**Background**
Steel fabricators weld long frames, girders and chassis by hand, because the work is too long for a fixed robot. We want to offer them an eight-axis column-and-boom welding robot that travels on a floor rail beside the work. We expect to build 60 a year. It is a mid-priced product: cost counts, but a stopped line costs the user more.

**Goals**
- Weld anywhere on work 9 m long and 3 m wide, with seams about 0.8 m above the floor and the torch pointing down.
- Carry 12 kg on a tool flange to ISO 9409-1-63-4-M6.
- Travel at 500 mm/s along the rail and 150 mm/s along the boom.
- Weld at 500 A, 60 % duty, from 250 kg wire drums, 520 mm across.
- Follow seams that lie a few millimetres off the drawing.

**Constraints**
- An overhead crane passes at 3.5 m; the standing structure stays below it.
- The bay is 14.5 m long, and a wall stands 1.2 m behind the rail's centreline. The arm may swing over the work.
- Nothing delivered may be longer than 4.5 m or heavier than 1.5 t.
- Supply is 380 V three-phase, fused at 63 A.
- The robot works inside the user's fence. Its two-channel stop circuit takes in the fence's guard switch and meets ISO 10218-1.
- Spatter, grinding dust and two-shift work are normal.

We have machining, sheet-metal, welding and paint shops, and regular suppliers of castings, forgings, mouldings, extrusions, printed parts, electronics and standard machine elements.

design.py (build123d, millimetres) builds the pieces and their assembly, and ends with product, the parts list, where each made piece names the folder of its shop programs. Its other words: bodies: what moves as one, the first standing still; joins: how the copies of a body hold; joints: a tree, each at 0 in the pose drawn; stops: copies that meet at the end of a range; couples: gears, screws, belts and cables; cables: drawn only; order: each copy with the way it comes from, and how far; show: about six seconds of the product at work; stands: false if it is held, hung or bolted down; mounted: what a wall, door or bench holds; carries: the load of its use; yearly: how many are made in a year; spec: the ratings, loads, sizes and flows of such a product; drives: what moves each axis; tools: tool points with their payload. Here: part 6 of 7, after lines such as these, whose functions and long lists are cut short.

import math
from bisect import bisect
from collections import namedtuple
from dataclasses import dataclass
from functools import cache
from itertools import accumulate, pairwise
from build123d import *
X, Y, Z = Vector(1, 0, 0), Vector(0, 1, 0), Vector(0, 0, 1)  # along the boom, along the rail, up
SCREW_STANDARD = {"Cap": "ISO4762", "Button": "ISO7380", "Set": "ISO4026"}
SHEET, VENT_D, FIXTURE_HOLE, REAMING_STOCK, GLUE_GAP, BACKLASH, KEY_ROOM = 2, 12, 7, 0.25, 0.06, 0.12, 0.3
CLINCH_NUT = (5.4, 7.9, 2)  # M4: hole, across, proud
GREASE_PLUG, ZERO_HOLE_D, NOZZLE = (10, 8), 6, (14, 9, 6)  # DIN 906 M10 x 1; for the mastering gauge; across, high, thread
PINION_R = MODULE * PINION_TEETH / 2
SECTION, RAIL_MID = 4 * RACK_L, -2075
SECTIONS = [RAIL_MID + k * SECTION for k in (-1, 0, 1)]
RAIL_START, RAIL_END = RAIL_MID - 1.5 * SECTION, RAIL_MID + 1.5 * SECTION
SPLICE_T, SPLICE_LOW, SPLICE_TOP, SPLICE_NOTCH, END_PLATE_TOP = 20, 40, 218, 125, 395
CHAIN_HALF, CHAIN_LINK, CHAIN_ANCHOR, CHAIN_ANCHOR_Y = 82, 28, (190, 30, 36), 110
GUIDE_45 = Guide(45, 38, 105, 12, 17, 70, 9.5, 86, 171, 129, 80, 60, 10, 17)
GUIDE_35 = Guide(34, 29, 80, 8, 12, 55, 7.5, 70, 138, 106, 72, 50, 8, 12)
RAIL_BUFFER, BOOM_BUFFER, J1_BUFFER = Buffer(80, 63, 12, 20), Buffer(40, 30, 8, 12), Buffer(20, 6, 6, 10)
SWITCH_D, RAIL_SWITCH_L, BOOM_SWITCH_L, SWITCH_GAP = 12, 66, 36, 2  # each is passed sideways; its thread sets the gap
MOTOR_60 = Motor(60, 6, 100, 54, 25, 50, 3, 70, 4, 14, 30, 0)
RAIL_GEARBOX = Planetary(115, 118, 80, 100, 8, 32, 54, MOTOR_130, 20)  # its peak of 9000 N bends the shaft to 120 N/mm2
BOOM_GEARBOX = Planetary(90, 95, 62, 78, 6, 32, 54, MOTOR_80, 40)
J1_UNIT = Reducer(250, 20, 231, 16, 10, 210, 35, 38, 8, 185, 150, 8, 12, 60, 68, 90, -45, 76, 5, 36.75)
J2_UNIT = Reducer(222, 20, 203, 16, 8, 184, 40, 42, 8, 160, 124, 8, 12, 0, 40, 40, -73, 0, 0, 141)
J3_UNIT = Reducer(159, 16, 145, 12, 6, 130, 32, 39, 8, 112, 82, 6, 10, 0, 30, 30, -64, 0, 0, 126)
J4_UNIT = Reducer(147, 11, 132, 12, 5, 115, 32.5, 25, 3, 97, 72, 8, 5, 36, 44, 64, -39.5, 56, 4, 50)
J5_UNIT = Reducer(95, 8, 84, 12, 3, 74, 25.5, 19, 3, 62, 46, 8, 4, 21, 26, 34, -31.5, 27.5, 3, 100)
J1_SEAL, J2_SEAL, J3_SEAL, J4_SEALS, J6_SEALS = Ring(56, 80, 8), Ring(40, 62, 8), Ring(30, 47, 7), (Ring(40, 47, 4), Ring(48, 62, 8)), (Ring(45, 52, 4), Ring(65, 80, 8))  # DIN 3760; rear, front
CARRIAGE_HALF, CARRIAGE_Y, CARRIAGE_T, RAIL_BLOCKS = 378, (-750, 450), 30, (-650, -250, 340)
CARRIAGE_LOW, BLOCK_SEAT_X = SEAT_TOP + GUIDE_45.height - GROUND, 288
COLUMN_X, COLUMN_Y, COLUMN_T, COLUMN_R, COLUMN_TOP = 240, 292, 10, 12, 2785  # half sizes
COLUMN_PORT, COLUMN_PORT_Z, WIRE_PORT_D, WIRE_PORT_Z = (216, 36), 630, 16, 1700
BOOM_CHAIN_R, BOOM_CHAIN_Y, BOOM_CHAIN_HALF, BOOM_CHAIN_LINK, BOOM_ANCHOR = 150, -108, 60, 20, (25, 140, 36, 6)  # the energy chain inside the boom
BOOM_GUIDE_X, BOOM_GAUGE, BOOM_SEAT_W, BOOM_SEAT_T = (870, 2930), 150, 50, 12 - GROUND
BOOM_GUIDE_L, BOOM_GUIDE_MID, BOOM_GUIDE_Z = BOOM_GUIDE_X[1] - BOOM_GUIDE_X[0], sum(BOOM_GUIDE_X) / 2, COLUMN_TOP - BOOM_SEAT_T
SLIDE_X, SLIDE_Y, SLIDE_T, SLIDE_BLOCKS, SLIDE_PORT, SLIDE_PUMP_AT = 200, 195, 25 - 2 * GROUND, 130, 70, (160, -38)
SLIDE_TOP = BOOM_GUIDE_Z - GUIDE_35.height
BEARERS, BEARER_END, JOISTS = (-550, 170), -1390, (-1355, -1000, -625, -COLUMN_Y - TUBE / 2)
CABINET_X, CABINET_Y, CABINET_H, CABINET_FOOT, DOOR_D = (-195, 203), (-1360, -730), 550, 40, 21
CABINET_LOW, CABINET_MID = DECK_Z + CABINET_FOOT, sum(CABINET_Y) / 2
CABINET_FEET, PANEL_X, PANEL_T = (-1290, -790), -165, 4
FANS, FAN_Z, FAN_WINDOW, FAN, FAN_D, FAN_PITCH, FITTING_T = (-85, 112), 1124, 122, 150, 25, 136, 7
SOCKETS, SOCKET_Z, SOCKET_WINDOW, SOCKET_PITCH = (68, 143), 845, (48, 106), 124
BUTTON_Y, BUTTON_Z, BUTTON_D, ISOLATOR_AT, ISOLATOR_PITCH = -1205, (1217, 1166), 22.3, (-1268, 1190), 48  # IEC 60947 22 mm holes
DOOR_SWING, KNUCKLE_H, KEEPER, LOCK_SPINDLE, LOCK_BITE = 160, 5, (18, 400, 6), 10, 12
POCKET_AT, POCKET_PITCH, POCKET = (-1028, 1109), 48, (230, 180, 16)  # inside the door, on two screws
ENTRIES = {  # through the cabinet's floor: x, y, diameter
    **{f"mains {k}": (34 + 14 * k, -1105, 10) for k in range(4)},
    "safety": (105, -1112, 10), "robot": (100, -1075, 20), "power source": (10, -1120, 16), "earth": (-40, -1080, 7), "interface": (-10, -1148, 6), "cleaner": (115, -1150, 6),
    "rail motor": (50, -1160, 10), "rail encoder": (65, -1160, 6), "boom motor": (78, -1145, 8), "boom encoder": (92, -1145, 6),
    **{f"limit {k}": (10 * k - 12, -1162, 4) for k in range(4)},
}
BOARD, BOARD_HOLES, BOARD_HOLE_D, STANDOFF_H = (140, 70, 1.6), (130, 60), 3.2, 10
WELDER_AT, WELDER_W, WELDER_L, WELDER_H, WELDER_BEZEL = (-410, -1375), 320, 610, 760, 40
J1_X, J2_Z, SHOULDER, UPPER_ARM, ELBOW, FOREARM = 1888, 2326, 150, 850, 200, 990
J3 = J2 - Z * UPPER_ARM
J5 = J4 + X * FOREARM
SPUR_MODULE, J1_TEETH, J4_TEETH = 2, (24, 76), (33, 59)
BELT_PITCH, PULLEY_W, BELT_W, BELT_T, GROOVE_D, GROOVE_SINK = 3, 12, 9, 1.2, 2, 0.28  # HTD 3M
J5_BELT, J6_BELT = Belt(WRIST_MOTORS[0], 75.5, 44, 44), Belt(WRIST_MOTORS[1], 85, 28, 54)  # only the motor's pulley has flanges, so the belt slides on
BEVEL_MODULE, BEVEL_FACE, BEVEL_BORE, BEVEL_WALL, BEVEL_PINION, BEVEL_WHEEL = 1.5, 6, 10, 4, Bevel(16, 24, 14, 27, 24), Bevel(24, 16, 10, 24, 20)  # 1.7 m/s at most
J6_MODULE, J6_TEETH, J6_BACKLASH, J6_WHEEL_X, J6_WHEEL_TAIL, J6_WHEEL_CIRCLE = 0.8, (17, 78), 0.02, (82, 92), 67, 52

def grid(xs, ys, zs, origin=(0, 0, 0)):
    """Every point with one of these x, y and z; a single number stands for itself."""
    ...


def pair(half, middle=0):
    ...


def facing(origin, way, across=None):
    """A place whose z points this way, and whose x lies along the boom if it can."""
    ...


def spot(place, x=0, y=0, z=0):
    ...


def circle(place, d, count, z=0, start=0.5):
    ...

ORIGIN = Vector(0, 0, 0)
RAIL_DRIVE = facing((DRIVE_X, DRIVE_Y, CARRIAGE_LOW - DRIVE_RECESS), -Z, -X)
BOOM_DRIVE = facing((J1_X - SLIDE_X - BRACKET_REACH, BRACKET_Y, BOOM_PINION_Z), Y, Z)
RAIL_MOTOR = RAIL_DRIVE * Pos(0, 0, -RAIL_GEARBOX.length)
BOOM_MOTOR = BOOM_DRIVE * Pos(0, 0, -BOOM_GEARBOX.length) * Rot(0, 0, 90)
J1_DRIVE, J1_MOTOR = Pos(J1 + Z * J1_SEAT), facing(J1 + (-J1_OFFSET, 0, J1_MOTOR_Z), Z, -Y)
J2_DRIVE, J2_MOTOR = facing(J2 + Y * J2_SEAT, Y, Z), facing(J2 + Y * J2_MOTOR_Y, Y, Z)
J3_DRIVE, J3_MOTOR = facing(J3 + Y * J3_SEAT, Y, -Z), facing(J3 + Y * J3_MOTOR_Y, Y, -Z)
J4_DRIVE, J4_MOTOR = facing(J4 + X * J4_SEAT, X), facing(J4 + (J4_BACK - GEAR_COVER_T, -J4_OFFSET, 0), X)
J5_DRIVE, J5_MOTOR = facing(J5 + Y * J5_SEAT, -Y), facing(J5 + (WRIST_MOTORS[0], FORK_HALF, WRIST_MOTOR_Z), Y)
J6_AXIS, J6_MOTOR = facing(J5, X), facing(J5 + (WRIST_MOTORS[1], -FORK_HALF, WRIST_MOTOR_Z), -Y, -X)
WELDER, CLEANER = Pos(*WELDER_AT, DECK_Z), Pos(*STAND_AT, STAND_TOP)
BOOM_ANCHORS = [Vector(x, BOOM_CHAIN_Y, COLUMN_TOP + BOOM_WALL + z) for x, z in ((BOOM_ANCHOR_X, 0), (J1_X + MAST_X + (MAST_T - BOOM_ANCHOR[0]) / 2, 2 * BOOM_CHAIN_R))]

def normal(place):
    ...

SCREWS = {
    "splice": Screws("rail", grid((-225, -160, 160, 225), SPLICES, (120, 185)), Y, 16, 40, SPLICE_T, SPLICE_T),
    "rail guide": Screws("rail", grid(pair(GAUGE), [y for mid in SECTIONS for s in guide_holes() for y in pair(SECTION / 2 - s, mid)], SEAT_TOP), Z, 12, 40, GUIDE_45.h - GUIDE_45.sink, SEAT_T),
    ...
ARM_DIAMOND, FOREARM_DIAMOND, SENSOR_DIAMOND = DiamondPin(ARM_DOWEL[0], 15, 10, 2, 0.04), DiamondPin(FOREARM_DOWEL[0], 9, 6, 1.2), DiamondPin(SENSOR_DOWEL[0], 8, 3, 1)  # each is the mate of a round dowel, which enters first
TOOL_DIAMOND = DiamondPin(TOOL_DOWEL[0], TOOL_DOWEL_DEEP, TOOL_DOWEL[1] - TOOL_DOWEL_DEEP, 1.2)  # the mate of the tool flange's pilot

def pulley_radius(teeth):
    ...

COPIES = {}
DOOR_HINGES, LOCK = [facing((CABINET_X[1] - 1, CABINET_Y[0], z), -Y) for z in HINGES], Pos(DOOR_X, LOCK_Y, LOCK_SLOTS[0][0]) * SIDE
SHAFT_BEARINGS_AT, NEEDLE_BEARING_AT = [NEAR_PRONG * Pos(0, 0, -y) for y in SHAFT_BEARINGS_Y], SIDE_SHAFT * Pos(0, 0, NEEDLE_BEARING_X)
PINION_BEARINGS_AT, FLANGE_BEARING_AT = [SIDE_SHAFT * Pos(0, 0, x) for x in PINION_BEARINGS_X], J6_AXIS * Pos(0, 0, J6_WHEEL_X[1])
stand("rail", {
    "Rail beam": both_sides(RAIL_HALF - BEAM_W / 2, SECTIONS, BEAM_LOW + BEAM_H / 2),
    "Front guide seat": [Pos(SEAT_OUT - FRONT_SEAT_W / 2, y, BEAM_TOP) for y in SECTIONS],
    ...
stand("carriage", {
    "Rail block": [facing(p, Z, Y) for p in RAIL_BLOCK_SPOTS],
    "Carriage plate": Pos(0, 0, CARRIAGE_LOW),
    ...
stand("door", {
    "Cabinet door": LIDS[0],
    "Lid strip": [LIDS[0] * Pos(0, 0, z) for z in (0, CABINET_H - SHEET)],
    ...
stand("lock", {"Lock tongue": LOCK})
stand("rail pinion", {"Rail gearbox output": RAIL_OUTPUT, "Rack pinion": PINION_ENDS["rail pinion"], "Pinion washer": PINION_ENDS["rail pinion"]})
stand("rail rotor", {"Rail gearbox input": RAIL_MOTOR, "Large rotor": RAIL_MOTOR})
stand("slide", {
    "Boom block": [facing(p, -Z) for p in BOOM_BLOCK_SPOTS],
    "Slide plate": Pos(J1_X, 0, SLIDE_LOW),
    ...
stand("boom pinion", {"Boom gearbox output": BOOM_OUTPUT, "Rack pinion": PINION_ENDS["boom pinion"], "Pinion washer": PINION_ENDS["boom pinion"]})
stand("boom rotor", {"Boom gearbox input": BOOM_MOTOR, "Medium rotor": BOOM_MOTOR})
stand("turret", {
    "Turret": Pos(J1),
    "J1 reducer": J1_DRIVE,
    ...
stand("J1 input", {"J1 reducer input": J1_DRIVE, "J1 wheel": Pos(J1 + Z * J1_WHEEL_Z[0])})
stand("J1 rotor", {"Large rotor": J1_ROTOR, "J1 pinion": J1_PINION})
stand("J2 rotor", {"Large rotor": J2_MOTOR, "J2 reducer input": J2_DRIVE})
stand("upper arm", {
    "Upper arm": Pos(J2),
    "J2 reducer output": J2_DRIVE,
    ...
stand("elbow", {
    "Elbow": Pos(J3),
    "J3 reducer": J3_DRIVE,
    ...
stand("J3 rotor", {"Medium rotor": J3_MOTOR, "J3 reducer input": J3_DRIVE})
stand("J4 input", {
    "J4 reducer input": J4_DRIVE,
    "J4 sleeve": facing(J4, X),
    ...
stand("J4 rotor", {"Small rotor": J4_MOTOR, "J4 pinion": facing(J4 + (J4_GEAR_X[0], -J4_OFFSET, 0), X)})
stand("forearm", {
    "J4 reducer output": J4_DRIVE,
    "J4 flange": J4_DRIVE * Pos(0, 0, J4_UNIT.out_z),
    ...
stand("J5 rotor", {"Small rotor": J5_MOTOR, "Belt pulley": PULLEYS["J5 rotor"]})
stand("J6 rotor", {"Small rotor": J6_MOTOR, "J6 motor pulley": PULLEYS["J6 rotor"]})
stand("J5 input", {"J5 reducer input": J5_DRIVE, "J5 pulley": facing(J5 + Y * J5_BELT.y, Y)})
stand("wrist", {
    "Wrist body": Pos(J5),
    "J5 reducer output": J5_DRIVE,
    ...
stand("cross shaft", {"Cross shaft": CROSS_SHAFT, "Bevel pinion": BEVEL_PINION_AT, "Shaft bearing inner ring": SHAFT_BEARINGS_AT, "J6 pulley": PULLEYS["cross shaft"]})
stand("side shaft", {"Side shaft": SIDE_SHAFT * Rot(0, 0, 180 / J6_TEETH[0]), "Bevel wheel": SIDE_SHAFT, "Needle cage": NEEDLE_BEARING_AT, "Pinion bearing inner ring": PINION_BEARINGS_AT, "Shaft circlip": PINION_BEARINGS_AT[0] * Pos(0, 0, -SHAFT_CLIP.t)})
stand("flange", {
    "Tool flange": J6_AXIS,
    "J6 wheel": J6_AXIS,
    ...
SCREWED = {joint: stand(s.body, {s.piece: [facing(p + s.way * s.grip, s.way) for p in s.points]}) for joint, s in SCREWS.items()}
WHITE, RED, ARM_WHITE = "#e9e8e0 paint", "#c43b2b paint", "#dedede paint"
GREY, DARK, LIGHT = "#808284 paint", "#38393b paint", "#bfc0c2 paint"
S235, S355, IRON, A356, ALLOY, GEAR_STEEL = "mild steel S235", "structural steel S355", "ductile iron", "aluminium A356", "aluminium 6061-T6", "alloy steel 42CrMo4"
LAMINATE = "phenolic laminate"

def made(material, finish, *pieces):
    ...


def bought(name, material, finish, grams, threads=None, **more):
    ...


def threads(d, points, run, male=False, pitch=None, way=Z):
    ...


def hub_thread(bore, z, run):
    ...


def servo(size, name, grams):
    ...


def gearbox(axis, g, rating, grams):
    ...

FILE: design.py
def reducer(axis, u, kind, rating, grams):
    name = f"{kind}, {u.d} across, {u.ratio} to 1, {rating} N m, sealed, with output bearing"
    on_input = u.bore and threads(u.in_screw, circle(Location(), u.in_circle, 4, u.in_z), -u.depth - 0.9 - u.in_z)
    return {
        f"{axis} reducer": bought(name, "alloy steel", ARM_WHITE if axis in ("J2", "J3") else "grey steel", 0.5 * grams),
        f"{axis} reducer output": bought(name, "alloy steel", "bright steel", 0.3 * grams, threads(u.out_screw, circle(Location(), u.out_circle, u.out_count, u.out_z), -2 * u.out_screw)),
        f"{axis} reducer input": bought(name, "alloy steel", "bright steel", 0.2 * grams, on_input),
    }


def bearing(piece, name, grams):
    return {f"{piece} {ring} ring": bought(name, "bearing steel", "ground steel", grams / 2) for ring in ("inner", "outer")}


def lip_seal(s, grams, rubber="NBR"):
    return bought(f"radial lip seal {s.bore} x {s.d} x {s.w}", f"rubber {rubber}", "black rubber", grams)


def diamond_pin(p, grams):
    return bought(f"hardened diamond locating pin, shank {p.d + p.tight:g} x {p.shank}, head {p.d - p.play:g} x {p.head} with lands of {p.land}", "bearing steel", "ground steel", grams)


def pulley(teeth, kind, grams):
    return bought(f"timing pulley HTD 3M, {teeth} teeth, 9 mm belt, bore 14, {kind}", "aluminium 6061", "aluminium", grams, hub_thread(MOTOR_60.shaft, PULLEY_W / 2, int(pulley_radius(teeth)) - 8))


def guide(axis, g, length, grams, block_grams):
    name = f"linear guide size {35 if g.w < 40 else 45}, {length:.0f} long, with long sealed blocks"
    holes = threads(g.thread, grid(pair(g.along / 2), pair(g.across / 2), g.height), -g.deep)
    return {f"{axis} guide": bought(name, "bearing steel", "ground steel", grams), f"{axis} block": bought(name, "bearing steel", "ground steel", block_grams, holes)}


WELDER_NAME, FEEDER_NAME, TORCH_NAME = "MAG welding power source 380 V 500 A on its water cooler", "four-roll wire feeder 24 V with gas valve", "water-cooled robot torch 500 A with collision sensor and insulating flange"
ISOLATOR_NAME, HINGE_NAME, LOCK_NAME = "lockable three-pole main switch 380 V 63 A", "surface cabinet hinge 42 x 44 with stop", "flush snap-in cam lock"
PLUGS = [piece for piece in COPIES if piece.startswith("Blanking plug")]
NEEDLE_NAME = "drawn cup needle bearing HK1010, 10 x 14 x 10"
RACK_SET = "rack and pinion set, module 3: hardened racks 29 x 29 of 106 teeth, ground and keyed pinion of 20 teeth"
PIECES = {
    **made(S355, WHITE, "Rail beam", "Front guide seat", "Rear guide seat", "Cross tie", "Brace", "Boom", "Saddle", "Boom guide seat", "Boom rack seat", "Carriage plate", "Column foot", "Column head", "Rail end plate", "Boom stop"),
    **made(S355, GREY, "Feeder bracket"),
    **made(S235, WHITE, "Tapped splice plate", "Splice plate", "Switch cam", "Beam cap", "Foot", "Floor pad", "Near column half", "Far column half", "Near boom half", "Far boom half", "Diaphragm", "Brace pad", "Boom end frame", "Switch arm", "Front boom cap", "Rear boom cap"),
    **made(S235, RED, "Rail cover", "Long collar panel", "Short collar panel", "Rear box side", "Far skirt", "Near skirt", "Skirt closure", "Deck", "Front apron", "Rear apron", "Shelf", "Shelf rim", "Shelf apron"),
    **made(S235, GREY, "Chain tray", "Rear box wrapper", "Rear box wall", "Hatch", "Bearer", "Joist", "Post", "Post foot", "Motor hood", "Shelf plate", "Shelf joist", "Shelf strut", "Motor lid"),
    **made(S235, DARK, "Drive plate", "Slide plate", "Drive bracket", "Chain mast", "Keeper", "Stand plate", "Stand post", "Cabinet shell", "Cabinet floor", "Cabinet foot", "Mounting panel"),
    **made(S235, LIGHT, "Cabinet door", "Cabinet back", "Lid strip"),
    **made(S235, ARM_WHITE, "Shoulder lid", "Elbow lid"),
    **made(S235, "blackened steel", "Motor plate", "Stop block"),
    **made(IRON, ARM_WHITE, "Arm base", "Turret", "Upper arm"),
    **made(A356, ARM_WHITE, "Elbow", "Forearm", "Near belt cover", "Far belt cover", "Motor cap"),
    **made(ALLOY, ARM_WHITE, "Wrist body", "Wrist nose", "J4 flange"),
    **made(ALLOY, "aluminium", "Gear cover", "Trunnion", "J5 pulley"),
    **made(ALLOY, "black anodised aluminium", "Sensor block"),
    **made("aluminium 5052-H32", "black anodised aluminium", "Sensor bracket"),
    **made(GEAR_STEEL, "bright steel", "J1 wheel", "J1 pinion", "J4 wheel", "J4 pinion", "J4 sleeve", "J6 wheel", "Cross shaft"),
    **made("case-hardening steel 16MnCr5", "ground steel", "Side shaft"),
    **made("stainless steel 304", "stainless steel", "J1 cable tube", "J4 cable tube", "Tool flange"),
    **made("FR4", "green", "Brake board"),
    **made("acetal (POM)", "black plastic", "Feeder pad"),
    **guide("Rail", GUIDE_45, SECTION, 41600, 3600),
    "Short rail guide": bought(f"linear guide size 45, {SECTION / 2:.0f} long, ends matched to butt", "bearing steel", "ground steel", 20800),
    **guide("Boom", GUIDE_35, BOOM_GUIDE_L, 13000, 1900),
    "Rack": bought(RACK_SET, "steel C45", "blackened steel", 5700),
    "Half rack": bought("hardened rack, module 3, 29 x 29, of 53 teeth", "steel C45", "blackened steel", 2850),
    "Rack pinion": bought(RACK_SET, "case-hardening steel 16MnCr5", "ground steel", 540),
    "Pinion washer": bought("shaft end washer 13.5 x 40 x 5", "steel", "blackened steel", 44),
    "Rail buffer": bought("crane buffer 80 x 63, 400 J, with one stud M12", "rubber", "black rubber", 600, threads(RAIL_BUFFER.stud, [ORIGIN], -RAIL_BUFFER.stud_l, True)),
    "Boom buffer": bought("stop buffer 40 x 30 with one stud M8", "rubber", "black rubber", 70, threads(BOOM_BUFFER.stud, [ORIGIN], -BOOM_BUFFER.stud_l, True)),
    "J1 buffer": bought("polyurethane stop buffer 20 x 6 with one stud M6", "rubber", "black rubber", 6, threads(J1_BUFFER.stud, [ORIGIN], -J1_BUFFER.stud_l, True)),
    "Stop sleeve": bought("polyurethane buffer sleeve 20 x 30 x 30, 90 Shore A", "rubber", "black rubber", 14),
    "Rail limit switch": bought("inductive proximity sensor M12x1, long, 24 V", "brass", "nickel", 40, threads(SWITCH_D, [ORIGIN], -RAIL_SWITCH_L, True, 1)),
    "Boom limit switch": bought("inductive proximity sensor M12x1, short, 24 V", "brass", "nickel", 25, threads(SWITCH_D, [ORIGIN], -BOOM_SWITCH_L, True, 1)),
    **servo("Large", "frame 130, 400 V 3 kW, 9.55 N m, to 5000 rpm", 13000),
    **servo("Medium", "frame 80, 400 V 1.2 kW, 3.8 N m, to 6000 rpm", 4000),
    **servo("Small", "frame 60, 400 V 400 W, 1.27 N m, to 6000 rpm", 1600),
    **gearbox("Rail", RAIL_GEARBOX, 260, 8000),
    **gearbox("Boom", BOOM_GEARBOX, 110, 3600),
    **reducer("J1", J1_UNIT, "hollow cycloidal reducer", 980, 19500),
    **reducer("J2", J2_UNIT, "cycloidal reducer", 1225, 13900),
    **reducer("J3", J3_UNIT, "cycloidal reducer", 412, 6300),
    **reducer("J4", J4_UNIT, "hollow strain wave reducer", 76, 4200),
    **reducer("J5", J5_UNIT, "hollow strain wave reducer", 40, 1340),
    **bearing("Sleeve bearing", "sealed ball bearing 6808, 40 x 52 x 7", 32),
    **bearing("Wrist bearing", "sealed ball bearing 6816, 80 x 100 x 10", 150),
    **bearing("Shaft bearing", "sealed ball bearing 6902, 15 x 28 x 7", 16),
    **bearing("Pinion bearing", "sealed ball bearing 6800, 10 x 19 x 5", 5),
    **bearing("Flange bearing", "crossed roller bearing 60 x 76 x 8", 90),
    "Needle cup": bought(NEEDLE_NAME, "case-hardened sheet steel", "bright steel", 2.25),
    "Needle cage": bought(NEEDLE_NAME, "bearing steel 100Cr6 needles in a steel cage", "bright steel", 1.84),
    "Tube bush": bought("polymer plain bush 35 x 39 x 10", "POM", "grey plastic", 3),
    "J1 seal": lip_seal(J1_SEAL, 30),
    "J2 seal": lip_seal(J2_SEAL, 20),
    "J3 seal": lip_seal(J3_SEAL, 12),
    "J4 rear seal": lip_seal(J4_SEALS[0], 3),
    "J4 front seal": lip_seal(J4_SEALS[1], 14),
    "J6 rear seal": lip_seal(J6_SEALS[0], 4),
    "J6 front seal": lip_seal(J6_SEALS[1], 20),
    "Sealing cap": bought("rubber-coated bore sealing cap 60 x 7", "rubber NBR", "black rubber", 18),
    "Grease plug": bought("taper screw plug DIN906 M10x1, steel, hexagon socket 5", "mild steel S235", "zinc steel", 4, threads(GREASE_PLUG[0], [ORIGIN], -GREASE_PLUG[1], True, 1)),
    "Grease nozzle": bought("rack greasing nozzle with stud M6", "brass", "brass", 12, threads(NOZZLE[2], [ORIGIN], -NOZZLE[1], True)),
    "Belt pulley": pulley(J5_BELT.motor_teeth, "with keyway and flanges", 42),
    "J6 motor pulley": pulley(J6_BELT.motor_teeth, "with keyway and flanges", 12),
    "J6 pulley": pulley(J6_BELT.teeth, "without flanges", 58),
    "J5 belt": bought("timing belt HTD 3M, 9 wide, 786 long", "rubber", "black rubber", 16, flexible=True),
    "J6 belt": bought("timing belt HTD 3M, 9 wide, 648 long", "rubber", "black rubber", 13, flexible=True),
    **{piece: bought(f"hardened bevel gear, module 1.5, {g.teeth} teeth, bore 10", "steel C45", "blackened steel", grams, hub_thread(BEVEL_BORE, g.screw_z, BEVEL_WALL))
       for piece, g, grams in (("Bevel pinion", BEVEL_PINION, 24), ("Bevel wheel", BEVEL_WHEEL, 42))},
    "J4 key": bought("parallel key DIN 6885 A 4 x 4 x 12", "steel C45", "bright steel", 1.4),
    "Sleeve circlip": bought("shaft circlip DIN 471 45 x 1.75, groove 42.5 x 1.85", "spring steel", "blackened steel", 7.219),
    "Shaft circlip": bought("shaft circlip DIN 471 10 x 1, groove 9.6 x 1.1", "spring steel", "blackened steel", 0.427),
    "Splice dowel": {"bought": "ISO2338 16x40"},
    "Rack dowel": {"bought": "ISO2338 8x50"},
    "Stop dowel": {"bought": "ISO2338 12x30"},
    "Tool dowel": diamond_pin(TOOL_DIAMOND, 3.3),
    "Sensor dowel": {"bought": "ISO2338 5x30"},
    "Column dowel": {"bought": "ISO2338 12x50"},
    "Stop pin": bought("hardened and ground parallel pin 20 m6 x 70, DIN 6325", "bearing steel", "ground steel", 172),
    "Arm dowel": {"bought": "ISO2338 10x24"},
    "Arm diamond pin": diamond_pin(ARM_DIAMOND, 12.7),
    "Forearm diamond pin": diamond_pin(FOREARM_DIAMOND, 2.7),
    "Sensor diamond pin": diamond_pin(SENSOR_DIAMOND, 1.5),
    "Forearm dowel": {"bought": "ISO2338 6x16"},
    "Conduit clamp": bought("saddle clamp for three conduits to 28 mm", "steel", GREY, 58),
    "Harness box": bought("junction box with five keyed sockets, conduit gland and encoder battery", "aluminium", DARK, 600),
    "Wire feeder": bought(FEEDER_NAME, "steel", "#2b5078 paint", 5200, threads(6, [p - J3 for p in SCREWS["feeder"].points], -13) + threads(4, [p - J3 for p in SCREWS["feeder rolls"].points], 8, way=Y)),
    "Feeder rolls": bought(FEEDER_NAME, "steel", GREY, 600),
    "Feeder bush": bought("insulating collar bush for M6, 6.4 x 8.8 x 6, collar 14 x 2", LAMINATE, "black plastic", 0.6),
    "Wire inlet": bought("wire conduit coupling M16", "brass", "brass", 90, threads(WIRE_PORT_D, [ORIGIN], -14, True)),
    "Torch insulator": bought(TORCH_NAME, LAMINATE, "black plastic", 150),
    "Torch mount": bought(TORCH_NAME, "aluminium", "black paint", 1300),
    "Torch": bought(TORCH_NAME, "brass", "nickel", 1100),
    "Seam camera": bought("structured-light seam camera 24 V 12 W", "aluminium", "#9a948e paint", 800, threads(6, grid(pair(16), 0, 0), -16)),
    "Power source": bought(WELDER_NAME, "steel", "#2b5078 paint", 72000),
    "Power source front": bought(WELDER_NAME, "ABS V0", "#262628 plastic", 2500),
    "Control panel": bought(WELDER_NAME, "steel", "white paint", 500),
    "Cooler panel": bought(WELDER_NAME, "steel", "white paint", 500),
    "Weld socket": bought(WELDER_NAME, "brass", "chrome", 200),
    "Control socket": bought(WELDER_NAME, "brass", "chrome", 20),
    "Welder handle": bought(WELDER_NAME, "PA6-GF30", "#262628 plastic", 200),
    "Torch cleaner": bought("torch cleaning station 24 V with reamer, wire cutter and tray", "steel", "#1e1e1f paint", 14000, threads(6, grid(pair(50), pair(50), 0), 12)),
    "Lubricator": bought("spring-driven grease lubricator with manifold", "aluminium", "aluminium", 700),
    "Servo drive": bought("servo drive 380 V, to 3 kW, with DC link terminals, brake chopper, safe torque off and encoder battery", "aluminium", "#303236 plastic", 1900),
    "Braking resistor": bought("housed braking resistor 36 ohm, 200 W continuous, with thermal switch", "aluminium", "aluminium", 900),
    "Motion controller": bought("eight-axis motion controller and vision computer 24 V 60 W", "aluminium", "aluminium", 2200),
    "Control supply": bought("power supply 380 V to 24 V 480 W, fused", "aluminium", "aluminium", 1200),
    "Safety relay": bought("two-channel safety relay 24 V with instant and delayed contacts", "PA6 V0", "yellow plastic", 400),
    "Contactor": bought("safety contactor with mains filter 380 V 25 A, coil 24 V", "PA6 V0", "grey plastic", 1100),
    "Welding contactor": bought("safety contactor 380 V 50 A with mirror contact, coil 24 V", "PA6 V0", "grey plastic", 1100),
    "Breakers": bought("three three-pole circuit breakers 380 V, 40 A, 25 A and 4 A, on their rail", "PA6 V0", "grey plastic", 1200),
    "Main switch": bought(ISOLATOR_NAME, "PA6 V0", "grey plastic", 280, threads(4, grid(pair(ISOLATOR_PITCH / 2), pair(ISOLATOR_PITCH / 2), -SHEET), -10)),
    "Switch handle": bought(ISOLATOR_NAME, "PA6 V0", "#9a9c9e plastic", 20),
    "Earth bar": bought("earth terminal bar, twelve ways", "brass", "brass", 90),
    "Earth stud": bought("earthing weld stud M6 with flange, toothed washer and nut", "mild steel", "zinc steel", 9),
    "Entry plate": bought("push-in cable entry plate with grommets and strain relief", "TPE", "black rubber", 320),
    "Chain anchor": bought("gliding energy chain 135 x 25, radius 100, 5.9 m: end bracket with strain relief clamp", "PA6-GF30", "black plastic", 240),
    "Boom chain anchor": bought("energy chain 100 x 25, radius 150, 1.3 m: end bracket with strain relief clamp and inserts", "PA6-GF30", "black plastic", 160,
                                threads(6, [p - BOOM_ANCHORS[0] for p in SCREWS["boom anchor"].points], BOOM_ANCHOR[3])),
    "Tray spacer": bought("spacer sleeve 5.5 x 12 x 30", "steel", "zinc steel", 21),
    "Lead bush": bought("push-in cable grommet 14", "TPE", "black rubber", 1),
    "Port bush": bought("push-in cable grommet 60", "TPE", "black rubber", 3),
    "Tube plug": bought("ribbed tube plug 40 x 40", "LDPE", "black plastic", 8),
    "Port liner": bought("edge grommet strip", "TPE", "black rubber", 7),
    "Clinch nut": bought("self-clinching nut M4", "steel", "zinc steel", 1, threads(4, [ORIGIN], -SHEET - CLINCH_NUT[2])),
    **{piece: bought(f"snap-in {piece.lower()}", "PA6", "black plastic", 3) for piece in PLUGS},
    "Standoff": bought("male-female spacer M3 x 10", "brass", "brass", 2, threads(3, [ORIGIN], -6, True) + threads(3, [Z * STANDOFF_H], -6)),
    "Fan": bought("filter fan 24 V 12 W, 120 m3/h, with brass inserts", "ABS V0", "#242628 plastic", 450, threads(4, [Vector(v, v) for v in pair(FAN_PITCH / 2)], FITTING_T)),  # one blows in, the other out
    "Panel socket": bought("heavy-duty panel socket for pendant and enabling switch", "aluminium", "#242628 paint", 200, threads(4, grid(0, pair(SOCKET_PITCH / 2), 0), FITTING_T)),
    "Push button": bought("snap-in push button 22 mm, 24 V", "PA6", "black plastic", 25),
    "Stop button": bought("snap-in two-channel emergency stop button 22 mm, 24 V", "PA6", "red plastic", 50),
    "Stop station": bought("two-channel emergency stop station 24 V with cable gland and two interlock sockets", "PA6 V0", "yellow plastic", 450),
    "Plan pocket": bought("wiring plan pocket with brass inserts", "ABS V0", "grey plastic", 190, threads(4, grid(pair(POCKET_PITCH / 2), 0, 0), -6)),
    "Frame leaf": bought(HINGE_NAME, "zinc", "white paint", 30),
    "Door leaf": bought(HINGE_NAME, "zinc", "white paint", 30),
    "Door lock": bought(LOCK_NAME, "PA6", "black plastic", 70),
    "Lock tongue": bought(LOCK_NAME, "steel", "blackened steel", 45),
    **{s.piece: {"bought": f"{SCREW_STANDARD[s.head]} M{s.d}x{s.length}", "finish": "zinc steel" if s.head == "Button" else "blackened steel"} for s in SCREWS.values()},
}


def every(*pieces):
    return [copy.name for piece in pieces for copy in COPIES[piece]]


def in_section(piece, k):
    return [copy.name for copy in COPIES[piece] if abs(copy.place.position.Y - SECTIONS[k] - 1) < SECTION / 2 + 2 * (piece == "Rail end plate")]


def joined(kind, base, *others):
    return [[other, base, kind] for other in others]


def section_welds(k):
    front, rear = in_section("Rail beam", k)
    across = [name for piece in ("Cross tie", "Tapped splice plate", "Splice plate", "Rail end plate") for name in in_section(piece, k)]
    feet = in_section("Foot", k)
    return joined("weld", front, f"Front guide seat-{k + 1}", *across, *feet[::2]) + joined("weld", rear, f"Rear guide seat-{k + 1}", *across, *feet[1::2])

# Welds are MAG seams, stitched on sheet; earth studs are stud-welded. The rail is levelled on shims under its pads, anchored and grouted.
# Keys and set screws carry the hubs' torque. Pinions and pulleys are warmed and slid on, so that no force goes through a motor's or gearbox's bearings.
# The cross shaft takes its inner bearing on the bench and drops into the warmed trunnion; the outer bearing is pressed by both rings, with the shaft's toe on the anvil.
# The rail, boom, J2 and J3 motors slide into their gear units on their keys, and come out with four screws.
# Cable tubes, bearing rings, stop pins, rack pinions and the J4 pinion are set in retaining compound; flanges round gear rooms get flange sealant.
# The gear rooms of J1 to J4 and of the bevel pair take semi-fluid gear grease through their ports; the J6 wheel and the strain wave units are packed for life.
NUTS = {joint: every("Clinch nut")[4 * k:4 * k + 4] for k, joint in enumerate(("hatch", "hinge", "door"))}
JOINS = [
    *(weld for k in range(3) for weld in section_welds(k)),
    *([pad, foot, "weld"] for pad, foot in zip(every("Floor pad"), every("Foot"))),
    *joined("weld", "Near column half-1", "Far column half-1", *every("Diaphragm", "Column foot", "Column head", "Brace")),
    *joined("weld", "Far column half-1", *every("Column foot", "Column head", "Brace")),
    *([cap, f"Rail beam-{k}", "weld"] for cap, k in zip(every("Beam cap"), (1, 2, 5, 6))),
    *([f"{piece}-{k}", f"{base}-{k}", "weld"] for piece, base in (("Switch cam", "Rail end plate"), ("Switch arm", "Boom stop")) for k in (1, 2)),
    *([stud, base, "weld"] for stud, base in zip(every("Earth stud"), ("Rail end plate-1", "Cabinet door-1"))),
    *joined("weld", "Brace-1", "Brace pad-1"),
    *joined("weld", "Boom-1", *every("Near boom half", "Far boom half", "Saddle", "Boom guide seat", "Boom rack seat"), "Boom end frame-2", "Boom stop-1"),
    *joined("weld", "Near boom half-1", "Far boom half-1", "Boom end frame-1", "Boom guide seat-1"),
    *joined("weld", "Far boom half-1", "Boom end frame-1", "Boom guide seat-2", "Boom rack seat-1", "Boom stop-2"),
    *joined("weld", "Boom guide seat-2", *every("Boom stop")),
    *joined("weld", "Skirt closure-1", "Near skirt-1", "Far skirt-1"),
    *joined("weld", "Rear box wrapper-1", *every("Rear box side", "Rear box wall")),
    *(weld for bearer in every("Bearer") for weld in joined("weld", bearer, *every("Joist", "Deck"))),
    *joined("weld", "Joist-2", *every("Post")),
    *([foot, post, "weld"] for foot, post in zip(every("Post foot"), every("Post"))),
    *joined("weld", "Deck-1", *every("Front apron", "Rear apron", "Motor hood")),
    *joined("weld", "Shelf-1", *every("Shelf rim", "Shelf apron", "Shelf plate", "Shelf joist")),
    *(weld for strut in every("Shelf strut") for weld in joined("weld", strut, "Shelf plate-1", "Shelf joist-1")),
    *joined("weld", "Stand post-1", *every("Stand plate")),
    *joined("weld", "Cabinet shell-1", *every("Cabinet floor", "Cabinet back", "Mounting panel", "Keeper")),
    *joined("weld", "Cabinet floor-1", *every("Cabinet foot")),
    *joined("weld", "Cabinet door-1", "Lid strip-3", "Lid strip-4"),
    *joined("weld", "Cabinet back-1", "Lid strip-1", "Lid strip-2"),
    *joined("snap", "Cabinet door-1", *every("Push button", "Door lock")),
    *joined("snap", "Cabinet shell-1", *every("Stop button", *PLUGS)),
    *(join for joint, sheet in zip(NUTS, ("Rear box wrapper-1", "Cabinet shell-1", "Cabinet door-1")) for join in joined("press", sheet, *NUTS[joint])),  # the sheet flows into each nut's knurled undercut
    *([bush, wall, "press"] for bush, wall in zip(every("Lead bush", "Port liner", "Entry plate"), ("Carriage plate-1", "Boom-1", "Far boom half-1", "Deck-1", "Near column half-1", "Cabinet floor-1"))),
    *joined("press", "Boom-1", *every("Port bush")),
    *([plug, f"Cabinet foot-{k // 2 + 1}", "press"] for k, plug in enumerate(every("Tube plug"))),
    *joined("press", "Carriage plate-1", "Column dowel-1", "Column dowel-2"),
    *joined("press", "Column head-1", "Column dowel-3", "Column dowel-4"),
    *joined("press", "Slide plate-1", *every("Arm dowel", "Arm diamond pin")),
    *joined("press", "J4 flange-1", *every("Forearm dowel", "Forearm diamond pin")),
    ["J1 seal-1", "Arm base-1", "press"],
    ["J2 seal-1", "Turret-1", "press"], *joined("glue", "Turret-1", "Stop pin-1", "Stop pin-2"),
    ["J3 seal-1", "Elbow-1", "press"], *joined("glue", "Elbow-1", "Stop pin-3", "Stop pin-4"),
    *([pin, f"Tapped splice plate-{k % 2 + 1}", "press"] for k, pin in enumerate(every("Splice dowel"))),
    *([sleeve, pin, "glue"] for sleeve, pin in zip(every("Stop sleeve"), every("Stop pin"))),
    *joined("press", "Upper arm-1", *every("Stop dowel")),
    *joined("press", "Rear guide seat-1", *every("Rack dowel")),
    *joined("press", "Sensor block-1", *every("Sensor dowel", "Sensor diamond pin")),
    *([hub, shaft, "press"] for hub, shaft in (
        ("Rack pinion-1", "Rail gearbox output-1"), ("Rack pinion-2", "Boom gearbox output-1"), ("J1 pinion-1", "Large rotor-2"), ("J4 pinion-1", "Small rotor-1"),
        ("Belt pulley-1", "Small rotor-2"), ("J6 motor pulley-1", "Small rotor-3"), ("Sleeve bearing inner ring-1", "J4 sleeve-1"),
        ("J4 front seal-1", "Elbow-1"), ("Tube bush-1", "J4 flange-1"), ("Wrist bearing outer ring-1", "Forearm-1"))),
    *joined("press", "Gear cover-1", "Sleeve bearing outer ring-1", "J4 rear seal-1"),
    *joined("press", "Trunnion-1", *every("Wrist bearing inner ring", "Shaft bearing outer ring")),
    *joined("press", "Cross shaft-1", *every("J6 pulley", "Bevel pinion", "Shaft bearing inner ring")),
    *joined("press", "Side shaft-1", *every("Bevel wheel", "Pinion bearing inner ring")),
    *joined("press", "Wrist body-1", *every("Sealing cap", "Needle cup", "Pinion bearing outer ring", "J6 rear seal")),
    *joined("press", "Wrist nose-1", "Flange bearing outer ring-1", "J6 front seal-1"),
    *joined("press", "Tool flange-1", "Flange bearing inner ring-1", "Tool dowel-1"),
    ["Sleeve circlip-1", "J4 sleeve-1", "snap"], ["Shaft circlip-1", "Side shaft-1", "snap"],
    ["J1 cable tube-1", "Turret-1", "glue"], ["J4 cable tube-1", "Gear cover-1", "glue"],
]


def hinge(name, on, moves, place, span=None):
    return {"name": name, "type": "hinge", "on": on, "moves": moves, "at": list(place.position), "axis": list(normal(place)), **({"range": span} if span else {})}


def couple(follows, drive, ratio, *between, **more):
    return {"follows": follows, "drive": drive, "ratio": ratio, "between": list(between), **more}


RAIL_RANGE = [RAIL_START + SPLICE_T + RAIL_BUFFER.h - CARRIAGE_Y[0], RAIL_END - SPLICE_T - RAIL_BUFFER.h - CARRIAGE_Y[1]]
BOOM_RANGE = [BOOM_GUIDE_X[0] + BOOM_BUFFER.h + SLIDE_X - J1_X, BOOM_GUIDE_X[1] - BOOM_BUFFER.h - SLIDE_X - J1_X]
JOINTS = [
    {"name": "rail", "type": "slide", "on": "rail", "moves": "carriage", "at": [0, 0, CARRIAGE_LOW], "axis": list(Y), "range": RAIL_RANGE},
    {"name": "boom", "type": "slide", "on": "carriage", "moves": "slide", "at": [J1_X, 0, SLIDE_TOP], "axis": list(X), "range": BOOM_RANGE},
    hinge("J1", "slide", "turret", J1_DRIVE, [-165, 165]),
    hinge("J2", "turret", "upper arm", J2_DRIVE, [-145, 80]),  # the controller allows it in full for J1 from 40 to 105 and from -140 to -75; elsewhere the boom is overhead, and it stops at -105, by the brace at -90
    hinge("J3", "upper arm", "elbow", J3_DRIVE, [-75, 145]),
    hinge("J4", "elbow", "forearm", J4_DRIVE, [-190, 190]),
    hinge("J5", "forearm", "wrist", facing(J5, Y), [-130, 130]),
    hinge("J6", "wrist", "flange", FLANGE_BEARING_AT, [-220, 220]),
    {**hinge("door", "carriage", "door", facing(spot(DOOR_HINGES[0], z=KNUCKLE_H), -Z), [0, DOOR_SWING]), "after": {"lock": 90}, "holds_by": ["Lock tongue-1", "Keeper-1"]},
    {**hinge("lock", "door", "lock", LOCK), "holds_by": ["Lock tongue-1", "Door lock-1"]},
    *(hinge(body, on, body, place) for body, on, place in (
        ("rail pinion", "carriage", RAIL_DRIVE), ("rail rotor", "carriage", RAIL_MOTOR), ("boom pinion", "slide", BOOM_DRIVE), ("boom rotor", "slide", BOOM_MOTOR),
        ("J1 input", "turret", J1_DRIVE), ("J1 rotor", "turret", J1_MOTOR), ("J2 rotor", "turret", J2_MOTOR), ("J3 rotor", "elbow", J3_MOTOR),
        ("J4 input", "elbow", J4_DRIVE), ("J4 rotor", "elbow", J4_MOTOR), ("J5 input", "forearm", facing(J5_DRIVE.position, Y)), ("J5 rotor", "forearm", J5_MOTOR),
        ("side shaft", "wrist", PINION_BEARINGS_AT[0]), ("cross shaft", "wrist", SHAFT_BEARINGS_AT[0]), ("J6 rotor", "forearm", J6_MOTOR))),
]
COUPLES = [
    couple("rail pinion", "rail", -math.degrees(1 / PINION_R), "Rack pinion-1", "Rack-8", unit=True),  # each pinion runs on over the racks next to the one named
    couple("boom pinion", "boom", -math.degrees(1 / PINION_R), "Rack pinion-2", "Rack-12", unit=True),
    couple("rail rotor", "rail pinion", RAIL_GEARBOX.ratio, "Rail gearbox input-1", "Rail gearbox output-1", unit=True),
    couple("boom rotor", "boom pinion", BOOM_GEARBOX.ratio, "Boom gearbox input-1", "Boom gearbox output-1", unit=True),
    *(couple(f"{axis} {part}", axis, -u.ratio, f"{axis} reducer input-1", f"{axis} reducer output-1", unit=True) for axis, part, u in (
        ("J1", "input", J1_UNIT), ("J2", "rotor", J2_UNIT), ("J3", "rotor", J3_UNIT), ("J4", "input", J4_UNIT), ("J5", "input", J5_UNIT))),
    couple("J1 rotor", "J1 input", -J1_TEETH[1] / J1_TEETH[0], "J1 pinion-1", "J1 wheel-1"),
    couple("J4 rotor", "J4 input", -J4_TEETH[1] / J4_TEETH[0], "J4 pinion-1", "J4 wheel-1"),
    couple("side shaft", "J6", -J6_TEETH[1] / J6_TEETH[0], "Side shaft-1", "J6 wheel-1"),
    couple("cross shaft", "side shaft", -BEVEL_WHEEL.teeth / BEVEL_PINION.teeth, "Bevel pinion-1", "Bevel wheel-1"),
    {"follows": "J5 rotor", "drive": "J5 input", "between": ["Belt pulley-1", "J5 pulley-1"], "belt": "J5 belt-1"},
    {"follows": "J6 rotor", "drive": "cross shaft", "between": ["J6 motor pulley-1", "J6 pulley-1"], "belt": "J6 belt-1"},
]


def drive(joint, size, number, rated, peak, speed, **more):
    return {"joint": joint, "by": [f"{size} motor-{number}", f"{size} rotor-{number}"], "rated": rated, "peak": peak, "speed": speed, "brake": True, **more}


# Rated: the lesser of motor x ratio x efficiency and the gear unit's rating. The peaks of rail and J6 are their drives' current limits.
DRIVES = [
    drive("rail", "Large", 1, 5000, 9000, 500), drive("boom", "Medium", 1, 3000, 5800, 150),
    drive("J1", "Large", 2, 940, 2450, 203), drive("J2", "Large", 3, 1140, 2970, 203), drive("J3", "Medium", 2, 400, 1000, 214),
    drive("J4", "Small", 1, 76, 216, 392), drive("J5", "Small", 2, 40, 82, 276), drive("J6", "Small", 3, 15, 27, 1200, **{"with": "J5"}),
]


def put(way, travel, *names):
    """One step; a piece's name without a number stands for all its copies."""
    return {"put": [n for name in names for n in (every(name) if name in COPIES else [name])], "from": list(way), "travel": travel}


def first(*names):
    return {"put": put(Z, 0, *names)["put"]}


def screw(joint, names=None):
    return put(SCREWS[joint].way, SCREWS[joint].length + 5, *(names or SCREWED[joint]))


def one_by_one(joint):
    return [screw(joint, [name]) for name in SCREWED[joint]]


def plug_in(*numbers):
    return [put(normal(COPIES["Grease plug"][n - 1].place), 15, f"Grease plug-{n}") for n in numbers]


def rings(bearing, number=1):
    return f"{bearing} inner ring-{number}", f"{bearing} outer ring-{number}"


def aside(name, way, travel, *steps):
    """Built as a group, then brought in."""
    return [{"group": name, "steps": list(steps)}, put(way, travel, "@" + name)]


def unit(piece):
    return piece, f"{piece} output", f"{piece} input"


def motor(size, number):
    return f"{size} motor-{number}", f"{size} rotor-{number}"


def rail_section(k):
    front, rear = in_section("Rail beam", k)
    across = [name for piece in ("Cross tie", "Tapped splice plate", "Splice plate", "Rail end plate") for name in in_section(piece, k)]
    feet = in_section("Foot", k)
    ends = {0: [put(-Y, 30, "Beam cap-1", "Beam cap-2", "Earth stud-1"), put(Z, 150, "Switch cam-1")], 2: [put(Y, 30, "Beam cap-3", "Beam cap-4"), put(Z, 150, "Switch cam-2")]}
    return aside(f"rail section {k + 1}", Z, 500, first(front), put(-X, 100, *across), put(-X, 100, rear), put(Z, 100, f"Front guide seat-{k + 1}", f"Rear guide seat-{k + 1}"),
                 put(X, 50, *feet[::2]), put(-X, 50, *feet[1::2]), put(-Z, 50, *in_section("Floor pad", k)), *ends.get(k, []))


CARRIAGE_STEPS = aside(
    "carriage", Z, 200, first("Carriage plate"), put(Z, 60, "Column dowel-1", "Column dowel-2"),
    *aside("rail drive", -Z, 200, first(*unit("Rail gearbox")), put(-Z, 100, "Drive plate"), screw("rail gearbox"), put(-Z, 20, "Grease nozzle-1"),
           put(-Z, 50, "Rack pinion-1"), put(-Z, 20, "Pinion washer-1"), screw("rail pinion")),
    screw("drive plate"), put(Z, 50, "Lubricator-1", "Lead bush-1"), screw("pump"), put(-Z, 80, "Rail limit switch", "Chain anchor-2"), screw("moving anchor"))
COLUMN_STEPS = aside(
    "column", Z, 400, first("Near column half"), put(Y, 600, "Diaphragm", "Column head"), put(Y, 400, "Far column half"), put(-Z, 50, "Column foot"), put(X, 100, "Brace"), put(Z, 50, "Brace pad"), put(-Y, 30, "Port liner"), screw("earth"))
PLATFORM_STEPS = aside(
    "platform", Z, 400, first("Bearer-1"), put(X, 50, "Joist"), put(X, 50, "Bearer-2"), put(-Z, 50, "Post"), put(-Z, 50, "Post foot"), put(Z, 50, "Deck"),
    put(-Z, 400, "Motor hood"), put(Z, 200, "Front apron"), put(Z, 200, "Rear apron"), put(-Z, 30, "Lead bush-4"), put(Z, 30, "Motor lid"), screw("motor lid"))
SHELF_STEPS = aside(
    "shelf", Y, 100, first("Shelf plate"), put(Y, 50, "Shelf strut"), put(Y, 50, "Shelf joist"), put(Z, 50, "Shelf"),
    put(Z, 50, "Shelf rim-1"), put(Z, 100, "Shelf rim-2"), put(X, 100, "Shelf apron-1"), put(-X, 100, "Shelf apron-2"))
CABINET_STEPS = [
    *aside("cabinet", Z, 100, first("Cabinet floor"), put(-Z, 50, "Cabinet foot"), put(Z, 50, "Cabinet shell"), put(-X, 100, "Mounting panel"), put(X, 20, "Keeper"),
           *aside("cabinet back", -X, 50, first("Cabinet back"), put(X, 50, "Lid strip-1", "Lid strip-2")), put(Y, 10, *NUTS["hinge"]), put(Z, 20, "Entry plate"),
           put(-X, 30, *every("Tube plug")[::2]), put(X, 30, *every("Tube plug")[1::2])),
    put(Z, CABINET_FOOT + 15, *SCREWED["cabinet"]), put(Y, 60, "Fan", "Panel socket"), screw("fan"), screw("socket"), put(X, 20, "Standoff"), put(X, 450, "Brake board"), screw("board"),
    {"put": ["Braking resistor-1"], "path": [[200, 0, 0], [0, -40, 0], [250, 0, 0]]},  # round the lock's keeper
    put(X, 450, "Servo drive", "Motion controller", "Control supply", "Safety relay", "Contactor", "Welding contactor", "Breakers", "Earth bar"), screw("modules"), screw("earth bar"), put(Y, 60, "Stop button"), put(-Y, 20, *PLUGS),
    {"group": "door", "steps": [first("Cabinet door"), put(-X, 50, "Lid strip-3", "Lid strip-4", "Earth stud-2"), put(Y, 10, *NUTS["door"]), put(X, 50, "Push button"),
                                put(-X, 50, "Door lock", "Lock tongue"), put(-X, 50, "Main switch"), screw("main switch"), put(X, 20, "Switch handle"), put(-X, 50, "Plan pocket"), screw("plan pocket")]},
    {"put": ["@door"], "path": [[0, -LOCK_BITE - 2, 0], [100, 0, 0]]},  # it is hung open, then shut and locked
    put(-Y, 20, "Frame leaf", "Door leaf"), screw("hinge"), screw("door"),
]
SLIDE_STEPS = aside(
    "slide", -Z, 200, first("Slide plate"), put(-Z, 30, "Arm dowel-1", "Arm diamond pin"), put(Z, 30, "Arm dowel-2", "Lubricator-2", "Grease nozzle-2"), screw("slide pump"),
    *aside("boom drive", Z, 150, first(*unit("Boom gearbox")), put(Y, 80, "Drive bracket"), screw("boom gearbox"),
           put(Y, 50, "Rack pinion-2"), put(Y, 20, "Pinion washer-2"), screw("boom pinion"), put(-Y, 60, *motor("Medium", 1)), screw("boom motor")),
    screw("boom bracket"))
MAST_STEPS = [  # it goes up through the slot edgewise and is turned; then the slide comes under it
    {"group": "mast", "steps": [first("Chain mast"), put(Z, 20, "Boom chain anchor-2"), screw("mast anchor")]},
    {"put": ["@mast"], "turn": {"at": [BOOM_ANCHORS[1].X, 0, SLIDE_TOP], "axis": list(Z), "angle": -90}, "path": [[0, 0, -500]]},
]
BOOM_STEPS = aside(
    "boom", Z, 200, first("Boom"), put(-Y, 50, "Near boom half"), put(Y, 50, "Far boom half"), put(-Z, 50, "Saddle", "Boom guide seat"), put(-Z, 80, "Boom rack seat"), put(-Z, 50, "Boom stop"), put(Y, 20, "Switch arm"),
    put(X, 50, "Boom end frame-1"), put(-X, 50, "Boom end frame-2"), {"put": ["Boom chain anchor-1"], "path": [[0, 0, 160], [0, -BOOM_CHAIN_Y, 0], [1100, 0, 0]]}, screw("boom anchor"),
    put(-Z, 60, "Rack-12"), put(-Z, 60, "Rack-13"), screw("boom rack"), put(-Z, 150, "Boom guide", "Boom block"),
    *({**screw("boom guide", half), "aside": dict.fromkeys(every("Boom block"), [shift, 0, 0])} for half, shift in ((SCREWED["boom guide"][:24], 500), (SCREWED["boom guide"][24:], -500))),
    put(X, 30, "Boom buffer-1"), put(-X, 30, "Boom buffer-2"), put(Y, 50, "Boom limit switch"),
    put(-Z, 60, "Port bush", "Lead bush-2", "Lead bush-3"), *MAST_STEPS, *SLIDE_STEPS, screw("boom block"), screw("mast"))
TURRET_STEPS = [
    first("Turret"), put(Z, 150, "J1 cable tube"), put(Y, 90, "J2 seal", "Stop pin-1", "Stop pin-2"), put(Y, 40, "Stop sleeve-1", "Stop sleeve-2", "J1 buffer-1", "Harness box"), screw("harness box"),
    put(-Y, 40, "J1 buffer-2"), *plug_in(1, 2, 3, 4),
    *aside("J1 gearing", Z, 150, first(*unit("J1 reducer")), put(-Z, 30, "J1 wheel"), screw("J1 input")), screw("J1 case"),
    *aside("J1 motor", -Z, 300, first(*motor("Large", 2)), put(Z, 40, "J1 pinion"), screw("J1 pinion")), screw("J1 motor"),
    put(Y, 200, *unit("J2 reducer")), screw("J2 case"), put(-Y, 200, *motor("Large", 3)), screw("J2 motor"),
    *aside("arm base", Z, 80, first("Arm base"), put(-Z, 30, "J1 seal")), screw("J1 output"),
]
ELBOW_STEPS = aside(
    "elbow", -Y, 100, first("Elbow"), put(Y, 90, "J3 seal", "Stop pin-3", "Stop pin-4"), put(Y, 40, "Stop sleeve-3", "Stop sleeve-4"), screw("elbow plug"), put(-X, 40, "J4 front seal"), *plug_in(5, 6),
    put(Y, 120, *unit("J3 reducer")), screw("J3 case"), put(-Y, 100, *motor("Medium", 2)), screw("J3 motor"), put(-Y, 160, "Motor cap"), screw("motor cap"),
    *aside("J4 gearing", X, 180, first(*unit("J4 reducer")), put(-X, 30, "J4 sleeve"), screw("J4 input"), put(Y, 10, "J4 key")), screw("J4 case"), put(-X, 40, "J4 wheel"), put(-X, 30, "Sleeve circlip"),
    *aside("gear cover", -X, 230, first("Gear cover"), put(X, 20, "J4 rear seal"), put(X, 20, *rings("Sleeve bearing")), put(X, 30, "J4 cable tube"), put(-X, 40, *motor("Small", 1)), screw("J4 motor"), put(X, 30, "J4 pinion")),
    screw("gear cover"), *plug_in(7, 8), put(X, 50, "J4 flange"), screw("J4 output"), put(X, 20, "Forearm dowel", "Forearm diamond pin", "Tube bush"))
WRIST_STEPS = [
    *aside("wrist", X, 130, first("Wrist body"), put(X, 70, "Needle cup", "Needle cage", "J6 rear seal"), *plug_in(9, 10)),
    put(Y, 60, *unit("J5 reducer")), screw("J5 case"), screw("J5 output"), put(Y, 20, "J5 pulley"), screw("J5 input"), put(-Y, 60, "Sealing cap"),
    *aside("side shaft", X, 90, first("Side shaft"), put(-X, 75, *rings("Pinion bearing", 2)), put(-X, 70, *rings("Pinion bearing")), put(-X, 65, "Shaft circlip")), screw("bearing keeper"),
    {"put": ["Bevel wheel-1"], "path": [[-16, 0, 0], [0, -60, 0]]}, screw("bevel wheel"),
    *aside("trunnion", -Y, 80, first("Trunnion"),
           *aside("cross shaft", Y, 80, first("Cross shaft"), put(-Y, 40, *rings("Shaft bearing")), put(Y, 30, "Bevel pinion"), screw("bevel pinion")),
           put(-Y, 30, *rings("Shaft bearing", 2)), put(-Y, 20, "J6 pulley"), screw("cross shaft pulley")), screw("trunnion"),
    *aside("tool flange", X, 60, first("Wrist nose"), put(X, 20, "J6 front seal"), put(-X, 20, *rings("Flange bearing")), put(X, 30, "Tool flange"), put(-X, 20, "J6 wheel"), screw("J6 wheel"), put(X, 20, "Tool dowel")),
    screw("wrist nose"),
]
FOREARM_STEPS = aside(
    "forearm", X, 60, first("Forearm"), put(-Y, 30, *rings("Wrist bearing")), *WRIST_STEPS,
    *aside("J5 motor", Y, 150, first(*motor("Small", 2)), put(Y, 40, "Motor plate-1"), screw("J5 motor"), put(Y, 30, "Belt pulley-1"), screw("J5 rotor pulley")), screw("J5 plate"),
    *aside("J6 motor", -Y, 150, first(*motor("Small", 3)), put(-Y, 40, "Motor plate-2"), screw("J6 motor"), put(-Y, 30, "J6 motor pulley"), screw("J6 rotor pulley")), screw("J6 plate"),
    put(Y, 30, "J5 belt"), put(-Y, 30, "J6 belt"), put(Y, 40, "Far belt cover"), screw("far belt cover"), put(-Y, 40, "Near belt cover"), screw("near belt cover"))
ARM_STEPS = aside(
    "arm", -Z, 100, *TURRET_STEPS,
    *aside("upper arm", Y, 100, first("Upper arm"), put(-Y, 20, "Stop dowel"), put(-Y, 20, "Stop block"), screw("stop block")), screw("J2 output"), *ELBOW_STEPS, screw("J3 output"),
    put(Y, 20, "Shoulder lid", "Elbow lid", "Conduit clamp"), screw("shoulder lid"), screw("elbow lid"), screw("clamp"), *FOREARM_STEPS, *one_by_one("forearm"),
    *aside("feeder", -X, 150, first("Feeder bracket"), put(Z, 20, "Feeder bush"), put(-Z, 20, "Feeder pad"), put(-Z, 20, "Wire feeder"), put(-Y, 40, "Feeder rolls"), screw("feeder rolls"), screw("feeder")), screw("feeder bracket"),
    *aside("camera", X, 50, first("Sensor block"), put(Z, 30, "Sensor dowel", "Sensor diamond pin-1"), put(-Z, 20, "Sensor diamond pin-2"),
           put(-Z, 20, "Seam camera"), put(Z, 20, "Sensor bracket"), screw("sensor")), put(X, 50, "Torch insulator", "Torch mount", "Torch"), screw("torch"))
ORDER = [
    *(step for k in range(3) for step in rail_section(k)), screw("splice"), put(Y, 50, "Splice dowel"),
    put(Z, 300, "Tray spacer"), put(Z, 300, "Chain tray", "Chain anchor-1"), screw("tray"), screw("raised tray"), screw("fixed anchor"),
    put(Z, 200, "Rail guide-1", "Rail guide-2"), put(Z, 200, "Rail guide-3", "Rail guide-4"), put(Z, 200, "Short rail guide"), screw("rail guide"), put(Y, RAIL_END - CARRIAGE_Y[0], "Rail block"),
    put(Z, 200, *every("Rack")[:11:2]), put(Z, 200, *every("Rack")[1:11:2], "Half rack"), screw("rail rack"), put(Z, 60, "Rack dowel"),
    put(Y, 80, "Rail buffer-1"), put(-Y, 80, "Rail buffer-2", "Stop station"), screw("stop station"),
    *CARRIAGE_STEPS, screw("rail block"), *COLUMN_STEPS, screw("column foot"), put(Z, 80, *motor("Large", 1)), screw("rail motor"),
    put(Z, 80, "Column dowel-3", "Column dowel-4"), put(Y, 30, "Wire inlet"),
    *BOOM_STEPS, screw("column head"), screw("brace"), *ARM_STEPS, *one_by_one("arm base"),
    *PLATFORM_STEPS, screw("post"), screw("platform"), *SHELF_STEPS, screw("shelf"),
    *aside("rear box", -X, 100, first("Rear box wrapper"), put(X, 10, *NUTS["hatch"]), put(X, 30, "Rear box wall"), put(-Y, 30, "Rear box side-1"), put(Y, 30, "Rear box side-2")), screw("rear box"), put(-X, 20, "Hatch"), screw("hatch"),
    put(X, 100, "Long collar panel-1"), screw("front collar"), put(-X, 100, "Long collar panel-2"), screw("rear collar"),
    put(-Y, 100, "Short collar panel-1"), screw("near collar"), put(Y, 100, "Short collar panel-2"), screw("far collar"),
    *aside("stand", X, 200, first("Stand plate-1"), put(Z, 20, "Stand post"), put(Z, 20, "Stand plate-2")), *one_by_one("stand"), put(X, 250, "Torch cleaner"), screw("cleaner"),
    put(Z, 100, "Power source", "Power source front", "Control panel", "Cooler panel", "Weld socket", "Control socket", "Welder handle"), *one_by_one("welder"), *CABINET_STEPS,
    put(X, 20, "Front boom cap"), screw("front cap"), put(-X, 20, "Rear boom cap"), screw("rear cap"),
    *aside("skirts", X, 2400, first("Skirt closure"), put(-X, 50, "Near skirt", "Far skirt")), screw("near skirt"), screw("far skirt"),
    put(X, 200, *every("Rail cover")[::2]), put(-X, 200, *every("Rail cover")[1::2]), screw("rail cover"),
]

#
# Supply rails
#   380 V three-phase, fused 63 A on site: four single cores of 16 mm2, through the rail's chain to the main switch and on to the breakers.
#     40 A breaker: welding contactor and power source, 36 A, 4 x 6 mm2. 25 A breaker: contactor and the drives' bus, 22 A, 4 x 4 mm2. 4 A breaker: control supply.
#   Earth: the mains' fourth core to the earth bar, and from there to the door's stud and the column's screw, and with every motor's cable; the rail has its own lead.
#   24 V, 20 A: control supply to controller 2.5 A, fans 1 A, and safety relay; from there drives' logic 4 A, contactors 1 A, cleaner 1 A, brake board 5 A (fused 6.3 A).
#   Welding, 39 V, 500 A at 60 % duty: power source, welding cable 95 mm2, feeder, water-cooled torch cable, torch; back by two work leads of 35 mm2 in the rail's chain.
#     Feeder and torch are insulated from the arm, so that none of it crosses a bearing, a guide or an earth lead.
# Motors, each with its encoder on the same drive, and its brake on the brake board's channel of the same number, released by the controller once the drive holds
#   The controller's fieldbus runs from drive to drive, and so does a second lead with 24 V and both channels of safe torque off.
#   The drives share their DC link. The chopper of drive 8 switches the braking resistor onto it at 750 V; the resistor's thermal switch, in the same cable, trips the drives and their contactor.
#   drive 1 rail, 3 kW, 21 A peak: own power and brake cable 4 x 1.5 + 2 x 0.75 mm2, own encoder cable
#   drive 2 boom, 1.2 kW, 9 A peak: own power and brake cable 4 x 0.75 + 2 x 0.5 mm2, own encoder cable
#   drives 3 and 4, J1 and J2, 3 kW, 21 A peak: robot cable, 1.5 mm2, plugged into the harness box on the turret, and plugged leads from there
#   drive 5, J3, 1.2 kW, 9 A peak; drives 6 to 8, J4 to J6, 400 W, 4 A peak: robot cable, harness box and conduit, 0.75 and 0.34 mm2, to the motors' plugs in the elbow
# Inputs and outputs
#   four limit switches, two push buttons, pendant, cleaner, power source's interface: controller, a cable each
#   collision sensor and seam camera: controller, by robot cable, conduit and cores in the torch cable; feeder and gas valve: power source, by the hose package
# Stop circuit, two channels
#   In series on the safety relay: the stop station at the rail's end, with the guard switch and the operator's stop button outside the fence that plug into it
#     (safety cable, in the rail's chain); the cabinet's stop button; the pendant's stop button and the enabling switch on the two panel sockets.
#   At once: the welding contactor drops, which ends arc, wire feed and gas; the cleaner loses its 24 V; the controller brakes all axes.
#   After 0.5 s the brake board's 24 V goes, and after 0.6 s torque on all eight drives and their contactor (stop category 1). The relay watches both contactors' mirror contacts.
BEND, WIRE_BEND = 3.2, 150  # radius in diameters where a cable lies still; of the wire's conduit everywhere
WIRE_SLACK = (-730, 600)  # from J4: the top of the wire's loop, which is long enough for J2 forward with J3 folded


def cable(d, *way, finish="black rubber"):
    """Along corners, each rounded; a body's name holds for the corners after it, and so does a number as their least radius."""
    corners, radius = [], 0
    for item in way:
        if isinstance(item, str):
            body = item
        elif isinstance(item, (int, float)):
            radius = item
        else:
            corners.append((body, Vector(item), max(radius, BEND * d)))
    ways = [(b[1] - a[1]).normalized() for a, b in zip(corners, corners[1:])]
    through = []
    for (body, at, radius), before, after in zip(corners, ways[:1] + ways, ways + ways[-1:]):
        reach = radius * math.tan(math.radians(before.get_angle(after)) / 2)
        ends = [(at - before * reach, before), (at + after * reach, after)] if reach > 1 else [(at, (before + after).normalized())]
        through += [[body, list(point), list(heading)] for point, heading in ends if not through or point != Vector(through[-1][1])]
    return {"d": d, "finish": finish, "through": through}


def about(origin, *points):
    return [origin + point for point in points]


def terminal(module, y, z, up, along=0):
    return Vector(PANEL_X + module.d + 10, y, z + up * 0.3 * module.h + along)


def jumper(d, a, b):
    """From one terminal on the cabinet's panel to another."""
    x = max(a.X, b.X) + 4 * d
    return cable(d, "carriage", a, (x, a.Y, a.Z), (x, b.Y, b.Z), b)


def branch(d, start, end, x):
    """From an opened cable's end up to a terminal."""
    return cable(d, "carriage", start, start + Z * 60, (x, end.Y, end.Z), end)


def entry(name, z=CABINET_LOW + 30):
    return Vector(*ENTRIES[name][:2], z)


def from_cabinet(name, start, *onward, z=COLUMN_PORT_Z, **more):
    """From a terminal, or from where the cable opens, down through the entry plate and the deck."""
    inside = [start, (entry(name).X, start.Y, start.Z)] if start else []
    return cable(ENTRIES[name][2], "carriage", *inside, entry(name), entry(name, z), *onward, **more)


def to_column(name):
    """Under the deck, past its post, to the column's port."""
    lane = PORT_LANES[name]
    return [(lane + 85, JOISTS[2] - 200, COLUMN_PORT_Z), (lane + 85, JOISTS[2] + 50, COLUMN_PORT_Z), (lane, -COLUMN_Y - 60, COLUMN_PORT_Z)]


def from_welder(x, y, z, lane, out=0):
    back = WELDER.position + (x, WELDER_L + out, z)
    return ["carriage", back, (back.X, y, back.Z), (back.X, y, COLUMN_PORT_Z), (lane, y, COLUMN_PORT_Z)]


def chain_loop(x):
    """From the carriage's anchor round the loop and along the tray to the rail's."""
    fixed, moving = (copy.place.position + (x, CHAIN_ANCHOR[1] / 2, 0) for copy in COPIES["Chain anchor"])
    radius = (moving.Z - fixed.Z) / 2
    y = moving.Y + RAIL_RANGE[1] / 2 + radius
    return ["carriage", moving, radius, (x, y, moving.Z), (x, y, fixed.Z), 0, "rail", fixed]
